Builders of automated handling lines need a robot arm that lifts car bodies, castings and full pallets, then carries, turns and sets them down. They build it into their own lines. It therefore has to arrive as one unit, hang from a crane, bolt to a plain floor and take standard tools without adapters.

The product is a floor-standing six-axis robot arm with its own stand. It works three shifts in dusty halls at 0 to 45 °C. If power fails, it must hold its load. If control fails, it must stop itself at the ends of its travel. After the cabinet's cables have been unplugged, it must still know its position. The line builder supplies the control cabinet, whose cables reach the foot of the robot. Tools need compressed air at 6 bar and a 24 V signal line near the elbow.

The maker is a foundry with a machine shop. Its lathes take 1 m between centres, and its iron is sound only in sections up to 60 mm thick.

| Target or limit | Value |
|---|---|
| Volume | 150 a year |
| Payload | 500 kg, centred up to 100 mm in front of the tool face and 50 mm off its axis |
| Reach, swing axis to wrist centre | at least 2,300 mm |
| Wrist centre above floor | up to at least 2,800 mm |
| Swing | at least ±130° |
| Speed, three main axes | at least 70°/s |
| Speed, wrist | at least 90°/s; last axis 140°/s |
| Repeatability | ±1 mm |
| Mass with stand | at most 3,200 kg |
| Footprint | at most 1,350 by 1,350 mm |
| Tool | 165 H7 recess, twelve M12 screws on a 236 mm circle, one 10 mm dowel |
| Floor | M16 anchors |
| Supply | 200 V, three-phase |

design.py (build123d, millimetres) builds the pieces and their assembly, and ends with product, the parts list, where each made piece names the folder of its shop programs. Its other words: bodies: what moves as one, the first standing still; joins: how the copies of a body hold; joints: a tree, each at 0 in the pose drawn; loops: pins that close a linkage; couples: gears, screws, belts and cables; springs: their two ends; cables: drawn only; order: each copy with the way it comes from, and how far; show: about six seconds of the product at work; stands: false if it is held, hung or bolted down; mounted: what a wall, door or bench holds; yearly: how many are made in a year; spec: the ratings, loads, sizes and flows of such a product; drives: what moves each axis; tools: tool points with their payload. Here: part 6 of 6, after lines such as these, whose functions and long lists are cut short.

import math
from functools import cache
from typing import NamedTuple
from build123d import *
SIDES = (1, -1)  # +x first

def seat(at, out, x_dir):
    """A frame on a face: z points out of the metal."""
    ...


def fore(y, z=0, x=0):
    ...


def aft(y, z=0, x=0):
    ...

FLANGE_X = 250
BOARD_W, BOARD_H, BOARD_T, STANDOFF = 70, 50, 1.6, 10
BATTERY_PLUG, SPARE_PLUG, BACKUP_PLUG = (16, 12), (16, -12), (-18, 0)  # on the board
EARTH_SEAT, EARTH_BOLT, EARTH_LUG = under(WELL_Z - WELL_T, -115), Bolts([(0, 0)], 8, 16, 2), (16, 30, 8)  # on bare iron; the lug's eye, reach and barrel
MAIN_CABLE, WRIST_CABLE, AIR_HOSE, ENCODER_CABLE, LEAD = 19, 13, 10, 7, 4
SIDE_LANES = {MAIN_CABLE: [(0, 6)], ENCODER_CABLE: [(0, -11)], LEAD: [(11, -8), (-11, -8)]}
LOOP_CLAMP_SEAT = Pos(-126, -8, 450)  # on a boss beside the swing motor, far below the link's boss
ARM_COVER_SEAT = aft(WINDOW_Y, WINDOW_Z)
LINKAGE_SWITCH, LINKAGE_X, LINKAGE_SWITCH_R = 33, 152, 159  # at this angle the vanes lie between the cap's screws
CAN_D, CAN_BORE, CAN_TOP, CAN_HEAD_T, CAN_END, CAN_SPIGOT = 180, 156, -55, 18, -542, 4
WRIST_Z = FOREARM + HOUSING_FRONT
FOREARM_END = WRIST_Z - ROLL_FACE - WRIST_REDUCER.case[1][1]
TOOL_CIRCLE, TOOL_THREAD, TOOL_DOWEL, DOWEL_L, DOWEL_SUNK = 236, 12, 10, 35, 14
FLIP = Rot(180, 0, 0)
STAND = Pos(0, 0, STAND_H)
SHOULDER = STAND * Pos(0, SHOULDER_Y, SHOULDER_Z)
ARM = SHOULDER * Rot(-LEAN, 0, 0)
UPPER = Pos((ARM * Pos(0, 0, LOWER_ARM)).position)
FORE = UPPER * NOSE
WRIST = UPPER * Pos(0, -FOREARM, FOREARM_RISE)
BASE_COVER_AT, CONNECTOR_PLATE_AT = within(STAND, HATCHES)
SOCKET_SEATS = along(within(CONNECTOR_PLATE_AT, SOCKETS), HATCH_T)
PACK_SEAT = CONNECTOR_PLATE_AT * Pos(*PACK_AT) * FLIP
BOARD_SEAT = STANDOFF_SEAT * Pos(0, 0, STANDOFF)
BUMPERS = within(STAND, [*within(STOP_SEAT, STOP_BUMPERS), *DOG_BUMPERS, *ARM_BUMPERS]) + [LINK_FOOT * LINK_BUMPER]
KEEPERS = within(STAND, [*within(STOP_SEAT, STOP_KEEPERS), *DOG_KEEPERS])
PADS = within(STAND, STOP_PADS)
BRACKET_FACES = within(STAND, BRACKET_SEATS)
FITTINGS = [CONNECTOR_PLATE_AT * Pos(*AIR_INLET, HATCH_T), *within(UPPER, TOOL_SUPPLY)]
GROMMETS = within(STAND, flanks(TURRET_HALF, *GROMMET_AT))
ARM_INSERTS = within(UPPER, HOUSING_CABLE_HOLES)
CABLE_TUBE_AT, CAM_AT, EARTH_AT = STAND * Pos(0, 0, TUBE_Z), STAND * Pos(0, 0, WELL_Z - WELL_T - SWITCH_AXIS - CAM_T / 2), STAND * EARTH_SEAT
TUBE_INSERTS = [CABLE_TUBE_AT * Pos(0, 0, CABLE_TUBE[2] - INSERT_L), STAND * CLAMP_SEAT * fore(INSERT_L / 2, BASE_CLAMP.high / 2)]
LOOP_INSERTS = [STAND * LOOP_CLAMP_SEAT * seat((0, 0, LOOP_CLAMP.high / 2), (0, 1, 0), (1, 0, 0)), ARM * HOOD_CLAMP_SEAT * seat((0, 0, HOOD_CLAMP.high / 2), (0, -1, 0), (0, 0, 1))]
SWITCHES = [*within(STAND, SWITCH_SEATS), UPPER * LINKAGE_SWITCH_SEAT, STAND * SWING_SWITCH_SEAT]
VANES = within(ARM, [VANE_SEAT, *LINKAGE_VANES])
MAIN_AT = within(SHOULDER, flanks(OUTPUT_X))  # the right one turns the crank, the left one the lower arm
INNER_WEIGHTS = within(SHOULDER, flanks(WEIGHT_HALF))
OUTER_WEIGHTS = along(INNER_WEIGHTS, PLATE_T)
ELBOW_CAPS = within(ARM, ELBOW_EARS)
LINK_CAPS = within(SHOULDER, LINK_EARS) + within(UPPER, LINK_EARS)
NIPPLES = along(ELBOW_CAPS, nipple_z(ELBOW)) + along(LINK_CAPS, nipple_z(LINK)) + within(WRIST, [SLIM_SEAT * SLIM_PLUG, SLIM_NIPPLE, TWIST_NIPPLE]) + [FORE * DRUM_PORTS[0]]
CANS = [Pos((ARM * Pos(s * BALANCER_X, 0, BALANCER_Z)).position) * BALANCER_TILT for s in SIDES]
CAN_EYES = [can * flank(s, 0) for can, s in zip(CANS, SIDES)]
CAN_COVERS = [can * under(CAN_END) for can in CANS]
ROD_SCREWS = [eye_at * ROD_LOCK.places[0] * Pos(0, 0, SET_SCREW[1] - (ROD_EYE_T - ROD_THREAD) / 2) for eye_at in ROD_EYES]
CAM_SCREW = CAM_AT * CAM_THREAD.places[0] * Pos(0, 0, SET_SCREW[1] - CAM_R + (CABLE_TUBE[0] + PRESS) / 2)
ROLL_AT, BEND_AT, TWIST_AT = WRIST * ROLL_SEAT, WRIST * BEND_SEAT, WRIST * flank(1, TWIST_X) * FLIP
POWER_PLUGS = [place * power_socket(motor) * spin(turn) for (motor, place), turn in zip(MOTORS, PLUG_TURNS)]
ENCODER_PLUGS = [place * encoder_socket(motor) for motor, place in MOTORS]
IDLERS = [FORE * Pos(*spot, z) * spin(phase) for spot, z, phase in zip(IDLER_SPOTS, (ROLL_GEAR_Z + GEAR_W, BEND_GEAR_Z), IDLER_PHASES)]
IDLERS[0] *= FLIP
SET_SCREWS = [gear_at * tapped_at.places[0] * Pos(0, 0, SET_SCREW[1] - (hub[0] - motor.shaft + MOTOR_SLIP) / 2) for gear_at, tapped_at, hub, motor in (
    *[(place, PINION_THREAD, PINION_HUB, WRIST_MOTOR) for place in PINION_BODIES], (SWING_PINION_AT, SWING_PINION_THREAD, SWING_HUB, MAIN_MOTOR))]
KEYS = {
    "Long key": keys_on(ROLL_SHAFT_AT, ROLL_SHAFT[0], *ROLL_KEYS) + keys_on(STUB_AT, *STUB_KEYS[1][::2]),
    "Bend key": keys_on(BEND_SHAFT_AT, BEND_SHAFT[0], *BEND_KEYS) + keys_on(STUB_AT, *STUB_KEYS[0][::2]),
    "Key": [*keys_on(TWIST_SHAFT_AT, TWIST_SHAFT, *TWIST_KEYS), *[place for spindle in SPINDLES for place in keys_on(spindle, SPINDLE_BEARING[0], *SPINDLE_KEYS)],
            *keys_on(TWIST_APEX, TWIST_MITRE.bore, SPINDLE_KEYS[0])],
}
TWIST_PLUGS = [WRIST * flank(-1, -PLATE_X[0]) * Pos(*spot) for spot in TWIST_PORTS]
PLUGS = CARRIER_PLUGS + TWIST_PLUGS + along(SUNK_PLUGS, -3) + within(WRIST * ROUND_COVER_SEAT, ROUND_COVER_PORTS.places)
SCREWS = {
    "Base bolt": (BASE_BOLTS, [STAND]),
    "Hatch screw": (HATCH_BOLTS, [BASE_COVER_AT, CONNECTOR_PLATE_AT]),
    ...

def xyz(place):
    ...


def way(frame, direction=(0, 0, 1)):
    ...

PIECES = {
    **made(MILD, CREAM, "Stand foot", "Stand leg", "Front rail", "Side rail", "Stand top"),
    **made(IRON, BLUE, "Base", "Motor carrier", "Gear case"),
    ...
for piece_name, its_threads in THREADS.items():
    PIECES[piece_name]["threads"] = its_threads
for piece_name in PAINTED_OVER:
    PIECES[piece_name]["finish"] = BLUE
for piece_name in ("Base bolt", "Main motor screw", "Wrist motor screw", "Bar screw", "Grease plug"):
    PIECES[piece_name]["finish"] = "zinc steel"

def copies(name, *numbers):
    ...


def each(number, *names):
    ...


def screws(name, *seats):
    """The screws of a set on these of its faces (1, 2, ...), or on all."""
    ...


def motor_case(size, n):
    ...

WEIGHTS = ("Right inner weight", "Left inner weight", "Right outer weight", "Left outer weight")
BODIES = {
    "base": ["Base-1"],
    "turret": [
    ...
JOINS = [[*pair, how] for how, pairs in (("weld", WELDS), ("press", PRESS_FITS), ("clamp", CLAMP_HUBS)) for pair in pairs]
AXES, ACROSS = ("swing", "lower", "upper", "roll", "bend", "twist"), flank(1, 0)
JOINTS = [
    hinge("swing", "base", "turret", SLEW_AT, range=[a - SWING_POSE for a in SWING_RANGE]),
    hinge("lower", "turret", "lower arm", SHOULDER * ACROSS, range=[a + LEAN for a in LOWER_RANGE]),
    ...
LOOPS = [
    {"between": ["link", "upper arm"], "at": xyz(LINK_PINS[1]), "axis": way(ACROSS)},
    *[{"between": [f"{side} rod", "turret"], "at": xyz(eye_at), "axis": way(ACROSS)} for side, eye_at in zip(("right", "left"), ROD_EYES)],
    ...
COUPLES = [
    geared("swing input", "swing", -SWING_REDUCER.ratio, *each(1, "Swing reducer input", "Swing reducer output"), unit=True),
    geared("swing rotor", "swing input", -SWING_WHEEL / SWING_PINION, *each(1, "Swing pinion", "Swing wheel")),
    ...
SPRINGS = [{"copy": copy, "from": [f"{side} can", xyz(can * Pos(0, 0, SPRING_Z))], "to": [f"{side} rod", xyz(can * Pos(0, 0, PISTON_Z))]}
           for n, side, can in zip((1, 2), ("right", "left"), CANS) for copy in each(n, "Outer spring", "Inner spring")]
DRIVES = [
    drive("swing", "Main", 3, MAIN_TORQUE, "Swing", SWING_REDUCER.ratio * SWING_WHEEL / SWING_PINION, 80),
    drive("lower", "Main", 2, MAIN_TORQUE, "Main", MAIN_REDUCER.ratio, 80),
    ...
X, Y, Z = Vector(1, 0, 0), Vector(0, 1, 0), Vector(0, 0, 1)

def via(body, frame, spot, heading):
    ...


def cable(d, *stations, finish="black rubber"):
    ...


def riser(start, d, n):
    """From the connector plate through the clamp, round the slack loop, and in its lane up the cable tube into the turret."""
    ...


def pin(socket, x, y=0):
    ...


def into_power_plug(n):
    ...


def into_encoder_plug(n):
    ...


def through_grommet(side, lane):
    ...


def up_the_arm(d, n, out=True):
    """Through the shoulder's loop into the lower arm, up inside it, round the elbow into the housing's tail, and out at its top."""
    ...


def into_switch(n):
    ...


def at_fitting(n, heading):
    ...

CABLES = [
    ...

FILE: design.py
    cable(ENCODER_CABLE, *riser(pin(2, -17), ENCODER_CABLE, 2), via("turret", STAND, (90, -16, 478), (1, -0.8, 0.8)), via("turret", STAND, (114, -68, 545), (0, -0.3, 1)), via("turret", STAND, (118, -92, 606), (0.1, -1, 0.6)), into_encoder_plug(2), finish="grey rubber"),
    *[cable(WRIST_CABLE, *riser(pin(1, 16 * (n - 1)), WRIST_CABLE, n), *up_the_arm(WRIST_CABLE, n), via("upper arm", UPPER, (s * 190, 249, 200), s * X), into_power_plug(3 + n))
      for n, s in enumerate(SIDES)],
    cable(WRIST_CABLE, *riser(pin(1, 16), WRIST_CABLE, 2), *up_the_arm(WRIST_CABLE, 2), via("upper arm", UPPER, (70, 345, 230), X), into_power_plug(5)),
    *[cable(ENCODER_CABLE, *riser(pin(2, 9 * n - 8), ENCODER_CABLE, 3 + n), *up_the_arm(ENCODER_CABLE, n), via("upper arm", UPPER, (s * 50, 262, 192), s * X),
            via("upper arm", UPPER, (s * 170, 240, 190), s * X), via("upper arm", UPPER, (s * 300, 115, 190), -Y), into_encoder_plug(3 + n), finish="grey rubber") for n, s in enumerate(SIDES)],
    cable(ENCODER_CABLE, *riser(pin(2, 10), ENCODER_CABLE, 5), *up_the_arm(ENCODER_CABLE, 2), via("upper arm", UPPER, (0, 262, 196), (0.3, 1, 0.2)),
          via("upper arm", UPPER, (70, 300, 205), X), via("upper arm", UPPER, (97, 280, 235), (0, -1, 1)), into_encoder_plug(5), finish="grey rubber"),
    cable(LEAD, *riser(pin(2, 28, -8), LEAD, 0), *through_grommet(-1, SIDE_LANES[LEAD][0]), via("turret", SHOULDER, (-300, -150, -150), (0, -1, 1)),
          via("turret", SHOULDER, (-290, -190, 90), (0, 0.5, 1)), into_switch(0)),
    cable(LEAD, *riser(pin(2, 35, -8), LEAD, 1), *through_grommet(-1, SIDE_LANES[LEAD][1]), via("turret", SHOULDER, (-262, 190, -200), (0, 0.15, 1)),
          via("turret", SHOULDER, (-262, 204, -10), Z), into_switch(1)),
    cable(LEAD, *riser(pin(2, 28), LEAD, 2), *up_the_arm(LEAD, 0), via("upper arm", UPPER, (-100, 240, 195), -X), via("upper arm", UPPER, (-LINKAGE_X, 205, 160), (-0.1, -0.6, -1)), into_switch(2)),
    cable(LEAD, pin(2, 35), via("base", STAND, (-260, -60, 125), (1, -1, 0)), via("base", STAND, (-60, -200, 135), X), into_switch(3)),
    cable(ENCODER_CABLE, *riser(pin(2, 19), ENCODER_CABLE, 6), *up_the_arm(ENCODER_CABLE, 3, out=False), via("upper arm", UPPER, (-45, 255, 105), (-1, 1.5, 0.3)), at_fitting(2, Z), finish="grey rubber"),
    cable(AIR_HOSE, *riser(at_fitting(0, -Z), AIR_HOSE, 0), *up_the_arm(AIR_HOSE, 0, out=False), via("upper arm", UPPER, (-40, 220, 92), (-1, 1, 0.5)), at_fitting(1, Z), finish="blue rubber"),
    cable(ENCODER_CABLE, pin(0, 38, 8), via("base", STAND, (-300, 10, 130), X), via("base", EARTH_AT, (-EARTH_LUG[1], 0, EARTH_LUG[2] / 2 + 0.5), X), finish="green rubber"),
    cable(LEAD, via("base", PACK_SEAT, (0, -15, 22), Z), via("base", BOARD_SEAT, (*BATTERY_PLUG, BOARD_T), -Z), finish="red rubber"),
    cable(LEAD, via("base", BOARD_SEAT, (*BACKUP_PLUG, BOARD_T), Z), via("base", SOCKET_SEATS[2], (34, 10, -14), Z), finish="red rubber"),
]


# ================================================================ the product: order of assembly
def put(what, frame=Pos(), travel=100):
    """Brings a copy, several or a group in against the z of a frame."""
    return {"put": [what] if isinstance(what, str) else what, "from": way(frame), "travel": travel}


def first(what):
    return {"put": [what] if isinstance(what, str) else what}


def steer(what, *moves):
    """Brings a copy in round a corner; the moves are given from its place outward."""
    return {"put": [what], "path": [[round(v * length, 3) for v in way(frame)] for frame, length in moves]}


def group(name, *steps):
    return {"group": name, "steps": list(steps)}


def screw_in(name, face=1):
    bolts, faces = SCREWS[name]
    return put(screws(name, face), faces[face - 1], bolts.length + 2)


def screws_in_from_the_side(name, out):
    """Screws that a driver reaches, but with another piece further along their line: each is brought in sideways, and then along its axis."""
    bolts, (face,) = SCREWS[name]
    return [steer(copy, (face, bolts.length + 2), (face * seat((0, 0, 0), out(*spot), (0, 0, 1)), 80)) for copy, spot in zip(screws(name), bolts.spots)]


def rings(name, n=1):
    return each(n, f"{name} inner", f"{name} outer")


def reducer_parts(size, n=1):
    return each(n, f"{size} reducer case", f"{size} reducer output", f"{size} reducer input")


def motor_parts(size, n):
    return motor_case(size, n) + [f"{size} rotor-{n}"]


def key_in(name, n, *onward):
    """Lays a key into its seat; onward are the moves that bring it there in a narrow place."""
    outward = KEYS[name][n - 1] * ACROSS
    return steer(f"{name}-{n}", (outward, 5), *onward) if onward else put(f"{name}-{n}", outward, 10)


def nipples_in(*numbers):
    return [put(f"Grease nipple-{n}", NIPPLES[n - 1], 10) for n in numbers]


def bumpers_in(*numbers):
    return [put(f"Bumper-{n}", BUMPERS[n - 1], 20) for n in numbers]


def switch_in(n):
    return [put(f"Overrun switch-{n}", SWITCHES[n - 1], 30), screw_in("Switch screw", n)]


def keepers_in(*numbers):
    return [step for n in numbers for step in (put(f"Bumper keeper-{n}", KEEPERS[n - 1], 20), screw_in("Keeper screw", n))]


def plugs_in(*numbers):
    return [put(f"Grease plug-{n}", PLUGS[n - 1], 18) for n in numbers]


def pivot_steps(name, n, cap, nipple):
    return [put(f"{name} seal-{n}", cap, 70), put(rings(f"{name} bearing", n), cap, 60), put(f"{name} shim-{n}", cap, 20),
            put(f"{name} cap-{n}", cap, 30), screw_in(f"{name} cap screw", n), *nipples_in(nipple)]


def balancer_steps(n):
    """The can is welded before its eye goes on. A press holds the springs down while the nut goes on; the cartridge then goes into the can free of load.
    The balancer is pinned with the arm upright, where it is shortest"""
    can, cover, outward = CANS[n - 1], CAN_COVERS[n - 1], CAN_EYES[n - 1]
    return [
        group(f"can eye {n}", first(f"Can eye-{n}"), put(rings("Eye bearing", n), outward, 60), put(f"Eye circlip-{n}", outward, 30)),
        group(f"can {n}", first(f"Can-{n}"), put(f"Can head-{n}", can, 30), put(f"@can eye {n}", can, 30), put(screws("Can eye screw", n), cover, -CAN_END)),
        group(f"rod {n}", first(f"Rod eye-{n}"), put(rings("Eye bearing", n + 2), outward, 50), put(f"Eye circlip-{n + 2}", outward, 30),
              put(f"Rod-{n}", can, 40), put(f"Set screw-{n + 3}", ROD_SCREWS[n - 1], 12),
              group(f"can cover {n}", first(f"Can cover-{n}"), put(f"Rod bush-{n}", cover, 45)), put(f"@can cover {n}", can, 540),
              put(f"Inner spring-{n}", can, 400), put(f"Outer spring-{n}", can, 400),
              group(f"piston {n}", first(f"Piston-{n}"), put(f"Guide ring-{n}", can, 30)), put(f"@piston {n}", can, 70),
              put(f"Piston plate-{n}", can, 35), put(f"Piston nut-{n}", can, 30)),
        group(f"balancer {n}", first(f"@can {n}"), put(f"@rod {n}", cover, 420), screw_in("Can screw", n)),
        put(copies("Balancer pin", n, n + 2), outward, 50), screw_in("Pin flange screw", n), screw_in("Pin flange screw", n + 2), put(f"@balancer {n}", outward, 200),
        put(copies("Pin washer", n, n + 2), outward, 30), screw_in("Pin screw", n), screw_in("Pin screw", n + 2),
    ]


def bracket_steps(n):
    outward = BRACKET_FACES[n - 1]
    return [group(f"bracket {n}", first(f"Lifting bracket-{n}"), put(copies("Bracket dowel", 2 * n - 1, 2 * n), outward * FLIP, 30), put(f"Eye bolt-{n + 2}", travel=50)),
            put(f"@bracket {n}", outward, 60), screw_in("Bracket screw", n)]


def shoulder_steps(n, output_screws):
    outward = MAIN_AT[n - 1]
    return [
        put(f"Main seal-{n}", outward, 130),
        group(f"main reducer {n}", first(reducer_parts("Main", n)), put(f"Main O-ring-{n}", outward, 70)), put(f"@main reducer {n}", outward, 140), screw_in(output_screws),
        put(f"Motor carrier-{n}", outward, 70), screw_in("Carrier screw", n), put(copies("Grease plug", *range(4 * n - 3, 4 * n + 1)), outward, 15),
        put(motor_parts("Main", n), outward, 70), screw_in("Main motor screw", n), *plugs_in(12 + n),
    ]


def idler_steps(n):
    inward = IDLERS[n - 1]
    return [group(f"idler {n}", first(f"Idler-{n}"), put(rings("Idler bearing", n), inward, 30), put(f"Idler pin-{n}", inward, 50), put(f"Idler spacer-{n}", inward * FLIP, 20)),
            put(f"@idler {n}", FORE, 80)]


def spindle_steps(n):
    """The spindle with its lower bearing, then the circlip between the cups, the upper bearing and its shim."""
    return [group(f"spindle {n}", first(f"Spindle-{n}"), put(rings("Spindle bearing", 2 * n - 1), travel=70), key_in("Key", 2 * n + 1)), put(f"@spindle {n}", travel=100),
            put(f"Bore circlip-{n}", travel=50), put(rings("Spindle bearing", 2 * n), travel=50), put(f"Small shim-{n}", travel=40), key_in("Key", 2 * n + 2, (UP, 40))]


UP, DOWN, REARWARD = Pos(), FLIP, FORE * FLIP
ORDER = [
    # the stand is welded up from its feet
    first(copies("Stand foot", 1, 2, 3, 4)), put(copies("Stand leg", 1, 2, 3, 4)), put(copies("Front rail", 1, 2), travel=140), put(copies("Side rail", 1, 2), travel=140), put("Stand top-1"),

    # base and swing axis: the slewing ring sets the turret on the base, and the reducer's output is screwed down where it then stands
    group("base", first("Base-1"), put("Tube seal-1", travel=40), put("Stop block-1", travel=120), *bumpers_in(1, 2), *keepers_in(1, 2), *plugs_in(16), *switch_in(4), put("Harness clamp-1", DOWN, 170), screw_in("Clamp screw")),
    put("@base"), put(copies("Base washer", *range(1, 9)), travel=20), screw_in("Base bolt"),
    put("Swing shim-1", travel=150), put(each(1, "Slewing ring inner", "Slewing ring outer")), screw_in("Inner race screw"),
    group("swing reducer", first(reducer_parts("Swing")), put("Swing O-ring-1", travel=60), put("Swing wheel-1", travel=40)),
    group("turret", first("Turret-1"), put("Cable tube-1", DOWN), put("@swing reducer", DOWN, 240), screw_in("Swing case screw"), *plugs_in(15),
          *bumpers_in(3, 4, 5, 6), *keepers_in(3, 4), *[put(f"Stop pad-{n}", place, 20) for n, place in enumerate(PADS, 1)], put(copies("Eye bolt", 1, 2), travel=50)),
    put("@turret", travel=260), screw_in("Outer race screw"), screw_in("Swing output screw"),
    put("Swing cam-1", DOWN, 30), put("Set screw-6", CAM_SCREW, 15), put("Tube mouth-1", DOWN, 20),
    group("swing motor", first(motor_parts("Main", 3)), put("Swing pinion-1", DOWN, 60), put("Set screw-3", SET_SCREWS[2], 12)), steer("@swing motor", (UP, 200), (aft(0), 520)), screw_in("Main motor screw", 3),
    put("Loop clamp-1", LOOP_CLAMP_SEAT, 60), screw_in("Loop clamp screw"),

    # the crank goes into the lower arm, and both between the turret's cheeks; the piloted left reducer sets the axis, and the right one then finds its centre
    group("lower arm", first("Lower arm-1"), put("Hood clamp-1", ARM * aft(0), 90), screw_in("Hood clamp screw"), put("Crank-1", aft(0), 500), put("Crank hub-1", ACROSS, 120), put(rings("Crank bearing"), ACROSS, 100), put("Crank shim-1", ACROSS, 20)),
    put("@lower arm", travel=700), *shoulder_steps(2, "Lower arm screw"), *shoulder_steps(1, "Crank screw"),
    steer("Link-1", (UP, 190), (ACROSS, 700)), *bumpers_in(7), put("Link pin-1", ACROSS, 200), *pivot_steps("Link", 1, LINK_CAPS[0], 3), *pivot_steps("Link", 2, LINK_CAPS[1], 4),

    # the upper arm is built on the bench, from the elbow housing to the flange
    group(
        "upper arm", first("Elbow housing-1"), put("Gear case-1", FORE, 30), *plugs_in(17, 18),
        group("bend shaft", first("Bend shaft-1"), put("Needle bearing-3", FORE, 65), put("Bend shaft end-1", FORE, 50), put("Needle bearing-1", REARWARD, 25), put("Needle bearing-2", FORE, 25), key_in("Bend key", 1), put("Bend wheel-1", REARWARD, 60),
              put(rings("Bend bearing", 1), REARWARD, 30), put("Bend circlip-1", REARWARD, 10)),
        put("@bend shaft", FORE, 80), *idler_steps(2), *idler_steps(1), put("Gear cover-1", FORE, WRIST_Z), screw_in("Gear cover screw"),
        group("roll shaft", first("Roll shaft-1"), put(rings("Roll bearing"), REARWARD, 70), key_in("Long key", 1)),
        group("forearm", first("Forearm-1"), put("Roll seal-1", FORE, 70), put("@roll shaft", REARWARD, FOREARM_END), put("Roll circlip-1", REARWARD, 50), put("Roll wheel-1", REARWARD, 50),
              key_in("Long key", 2), *nipples_in(10), *plugs_in(20)),
        put("@forearm", FORE, WRIST_Z), *screws_in_from_the_side("Forearm screw", lambda x, y: (x, y, 0)),
        # the wrist slides on; its one press fit follows in the open, through the cap's seat
        group("wrist head", first("Wrist head-1"), put(reducer_parts("Wrist", 1), ROLL_AT, 30), screw_in("Wrist output screw", 1), put("Wrist O-ring-1", ROLL_AT, 30), *plugs_in(21, 22)),
        put("@wrist head", FORE, 330), screw_in("Wrist case screw", 1), put(rings("Bend bearing", 2), FORE, 170),
        key_in("Bend key", 2, (FORE, 50), (DOWN, 100)), steer("Bend mitre gear-1", (FORE, 48.5), (DOWN, 130)),
        group("twist shaft", first("Twist shaft-1"), key_in("Key", 1), put("Coupling-1", REARWARD, 40)), put("@twist shaft", REARWARD, WRIST_Z + 260),
        put("Circlip-4", FORE, 70), key_in("Key", 2, (FORE, 70)), put("Twist mitre gear-1", FORE, 90), put("Small shim-3", FORE, 50), put("Bearing stop-1", FORE, 50), put(rings("Small bearing", 1), FORE, 50),
        put("Head cap-1", FORE, 50), screw_in("Head cap screw"),
        group("bend body", first("Bend body-1"), put(copies("Grease plug", 9, 10, 11, 12), TWIST_PLUGS[0], 15), *nipples_in(8, 9)), put("@bend body", ACROSS, 320),
        group("quill", first("Quill-1"), *spindle_steps(1), put("Twist mitre gear-2", DOWN, 40), put(rings("Quill bearing"), travel=40)), put("@quill", travel=110),
        group("bend stub", first("Bend stub-1"), put("Bend shim-1", travel=40), key_in("Bend key", 3), key_in("Long key", 3), put("Bend mitre gear-2", travel=40)),
        group("bend reducer", first(reducer_parts("Wrist", 2)), put("Wrist O-ring-2", DOWN, 30), put("@bend stub", travel=70)),
        put("@bend reducer", DOWN, 110), screw_in("Wrist output screw", 2), screw_in("Wrist case screw", 2), put("Round cover-1", DOWN, 50), screw_in("Round cover screw"), *plugs_in(23, 24),
        # the lay spindle is pressed down into its mitre gear, which stands on a block in the twist housing
        steer("Twist mitre gear-3", (DOWN, 15), (ACROSS, 100)), *spindle_steps(2),
        # both wrist gears are drawn on by the threads in their spindles
        put(copies("Wrist gear", 1, 2), travel=40), put(copies("Circlip", 1, 2), travel=10), put("Wrist pin-1", travel=50),
        group("wrist idler", first("Wrist idler-1"), put(rings("Small bearing", 2), DOWN, 20)), put("@wrist idler", travel=40), put("Circlip-3", travel=10),
        put("Slim cover-1", travel=30), screw_in("Slim cover screw"), *nipples_in(7),
        group("twist reducer", first(reducer_parts("Twist")), put("Twist O-ring-1", TWIST_AT, 30), put("Small shim-4", TWIST_AT, 40), key_in("Key", 7, (TWIST_AT, 40)), put("Twist mitre gear-4", TWIST_AT, 40)),
        put("@twist reducer", ACROSS, 60), screw_in("Twist case screw"), put("Tool flange-1", ACROSS, 30), screw_in("Flange screw"), put("Pilot disc-1", ACROSS, 30), put("Tool dowel-1", ACROSS, 20),
        *[step for n in (1, 2) for step in (group(f"wrist motor {n}", first(motor_parts("Wrist", n)), put(f"Motor pinion-{n}", FORE, 50), put(f"Set screw-{n}", SET_SCREWS[n - 1], 12)), put(f"@wrist motor {n}", REARWARD, 80), screw_in("Wrist motor screw", n))],
        put(motor_parts("Wrist", 3), REARWARD, 60), screw_in("Wrist motor screw", 3), *plugs_in(19), put("Cable bar-1", ACROSS, 40), screw_in("Bar screw"),
        *switch_in(3), put(["Air coupling-2", "Tool socket-1"], FITTINGS[1], 20)),
    put("@upper arm", travel=400), put("Elbow pin-1", ACROSS, 340), *pivot_steps("Elbow", 1, ELBOW_CAPS[0], 1), *pivot_steps("Elbow", 2, ELBOW_CAPS[1], 2),
    put("Link pin-2", ACROSS, 200), *pivot_steps("Link", 3, LINK_CAPS[2], 5), *pivot_steps("Link", 4, LINK_CAPS[3], 6),

    # counterweight, balancers and lifting brackets
    group("counterweight", first("Counterweight-1"), put(each(1, "Weight dowel", "Diamond pin"), fore(0), 40)), put("@counterweight", aft(0), 400),
    *screws_in_from_the_side("Counterweight screw", lambda x, y: (x, 0, 0)),
    *[step for name, place in zip(WEIGHTS, INNER_WEIGHTS + OUTER_WEIGHTS) for step in (put(f"{name}-1", place, 30), screw_in(f"{name} screw"))],
    *balancer_steps(1), *balancer_steps(2), *bracket_steps(1), *bracket_steps(2),

    # harness, plugs and covers
    steer("Power plug-3", (POWER_PLUGS[2], 18), (UP, 60), (aft(0), 450)), *[put(f"Power plug-{n}", place, 18) for n, place in enumerate(POWER_PLUGS, 1) if n != 3],
    *[put(f"Encoder plug-{n}", place, 18) for n, place in enumerate(ENCODER_PLUGS, 1)],
    put("Tube grommet-1", travel=30), put("Tube grommet-2", TUBE_INSERTS[1] * FLIP, 30), put("Earth lug-1", DOWN, 20), screw_in("Earth screw"),
    *[put(f"{name}-{n}", place, 30) for name, places in (("Grommet", GROMMETS), ("Loop grommet", LOOP_INSERTS), ("Arm grommet", ARM_INSERTS)) for n, place in enumerate(places, 1)],
    *switch_in(1), *switch_in(2),
    *[step for n, place in enumerate(VANES, 1) for step in (group(f"vane {n}", first(f"Vane screw-{n}"), put(f"Vane nut-{n}", place * FLIP, 25)), put(f"@vane {n}", place, 20))],
    put("Arm cover-1", ARM * ARM_COVER_SEAT, 30), screw_in("Arm cover screw"),
    group("connector plate", first("Connector plate-1"), put(copies("Standoff", 1, 2, 3, 4), CONNECTOR_PLATE_AT, 15), put("Battery board-1", BOARD_SEAT, 20), screw_in("Board screw"),
          put("Battery pack-1", PACK_SEAT, 20), screw_in("Battery screw"), put(copies("Power socket", 1, 2) + each(1, "Encoder socket", "Air coupling"), CONNECTOR_PLATE_AT, 30),
          *[screw_in("Socket screw", n) for n in (1, 2, 3)]),
    put("@connector plate", CONNECTOR_PLATE_AT, 60), screw_in("Hatch screw", 2), put("Base cover-1", BASE_COVER_AT, 30), screw_in("Hatch screw", 1),
]

PAYLOAD, TOOL_POINT = 500, xyz(WRIST * Pos(FLANGE_X, 0, 0))
WORK_CYCLE = [  # reaches down for a load, lifts it, carries it round, turns it over, sets it down and comes home
    ((0, 80, 25, 90, -25, 0), 1.2), ((0, 45, -10, 90, 10, 0), 0.6), ((160, 45, -10, 90, 10, 180), 2),
    ((160, 75, 15, 0, -90, 180), 1), ((0, 0, 0, 0, 0, 0), 2),
]

product = {
    "name": "Six-axis parallel-link robot, 500 kg payload, on its stand",
    "yearly": 150,
    "pieces": PIECES,
    "bodies": BODIES,
    "joins": JOINS,
    "joints": JOINTS,
    "loops": LOOPS,
    "couples": COUPLES,
    "springs": SPRINGS,
    "drives": DRIVES,
    "tools": [{"on": "Tool flange-1", "at": TOOL_POINT, "payload_kg": PAYLOAD}],
    "cables": CABLES,
    "order": ORDER,
    "show": [{"move": dict(zip(AXES, pose)), "seconds": seconds} for pose, seconds in WORK_CYCLE],
    "stands": False,
    "mounted": copies("Stand foot", 1, 2, 3, 4),
    "spec": {"grams": 2710000, "volts": 200, "watts": 5500, "mates": [["Tool flange-1", f"PCD {TOOL_CIRCLE}"]],
             "loads": [{"on": "Tool flange-1", "newtons": round(9.81 * PAYLOAD), "way": [0, 0, -1], "at": TOOL_POINT}]},
}
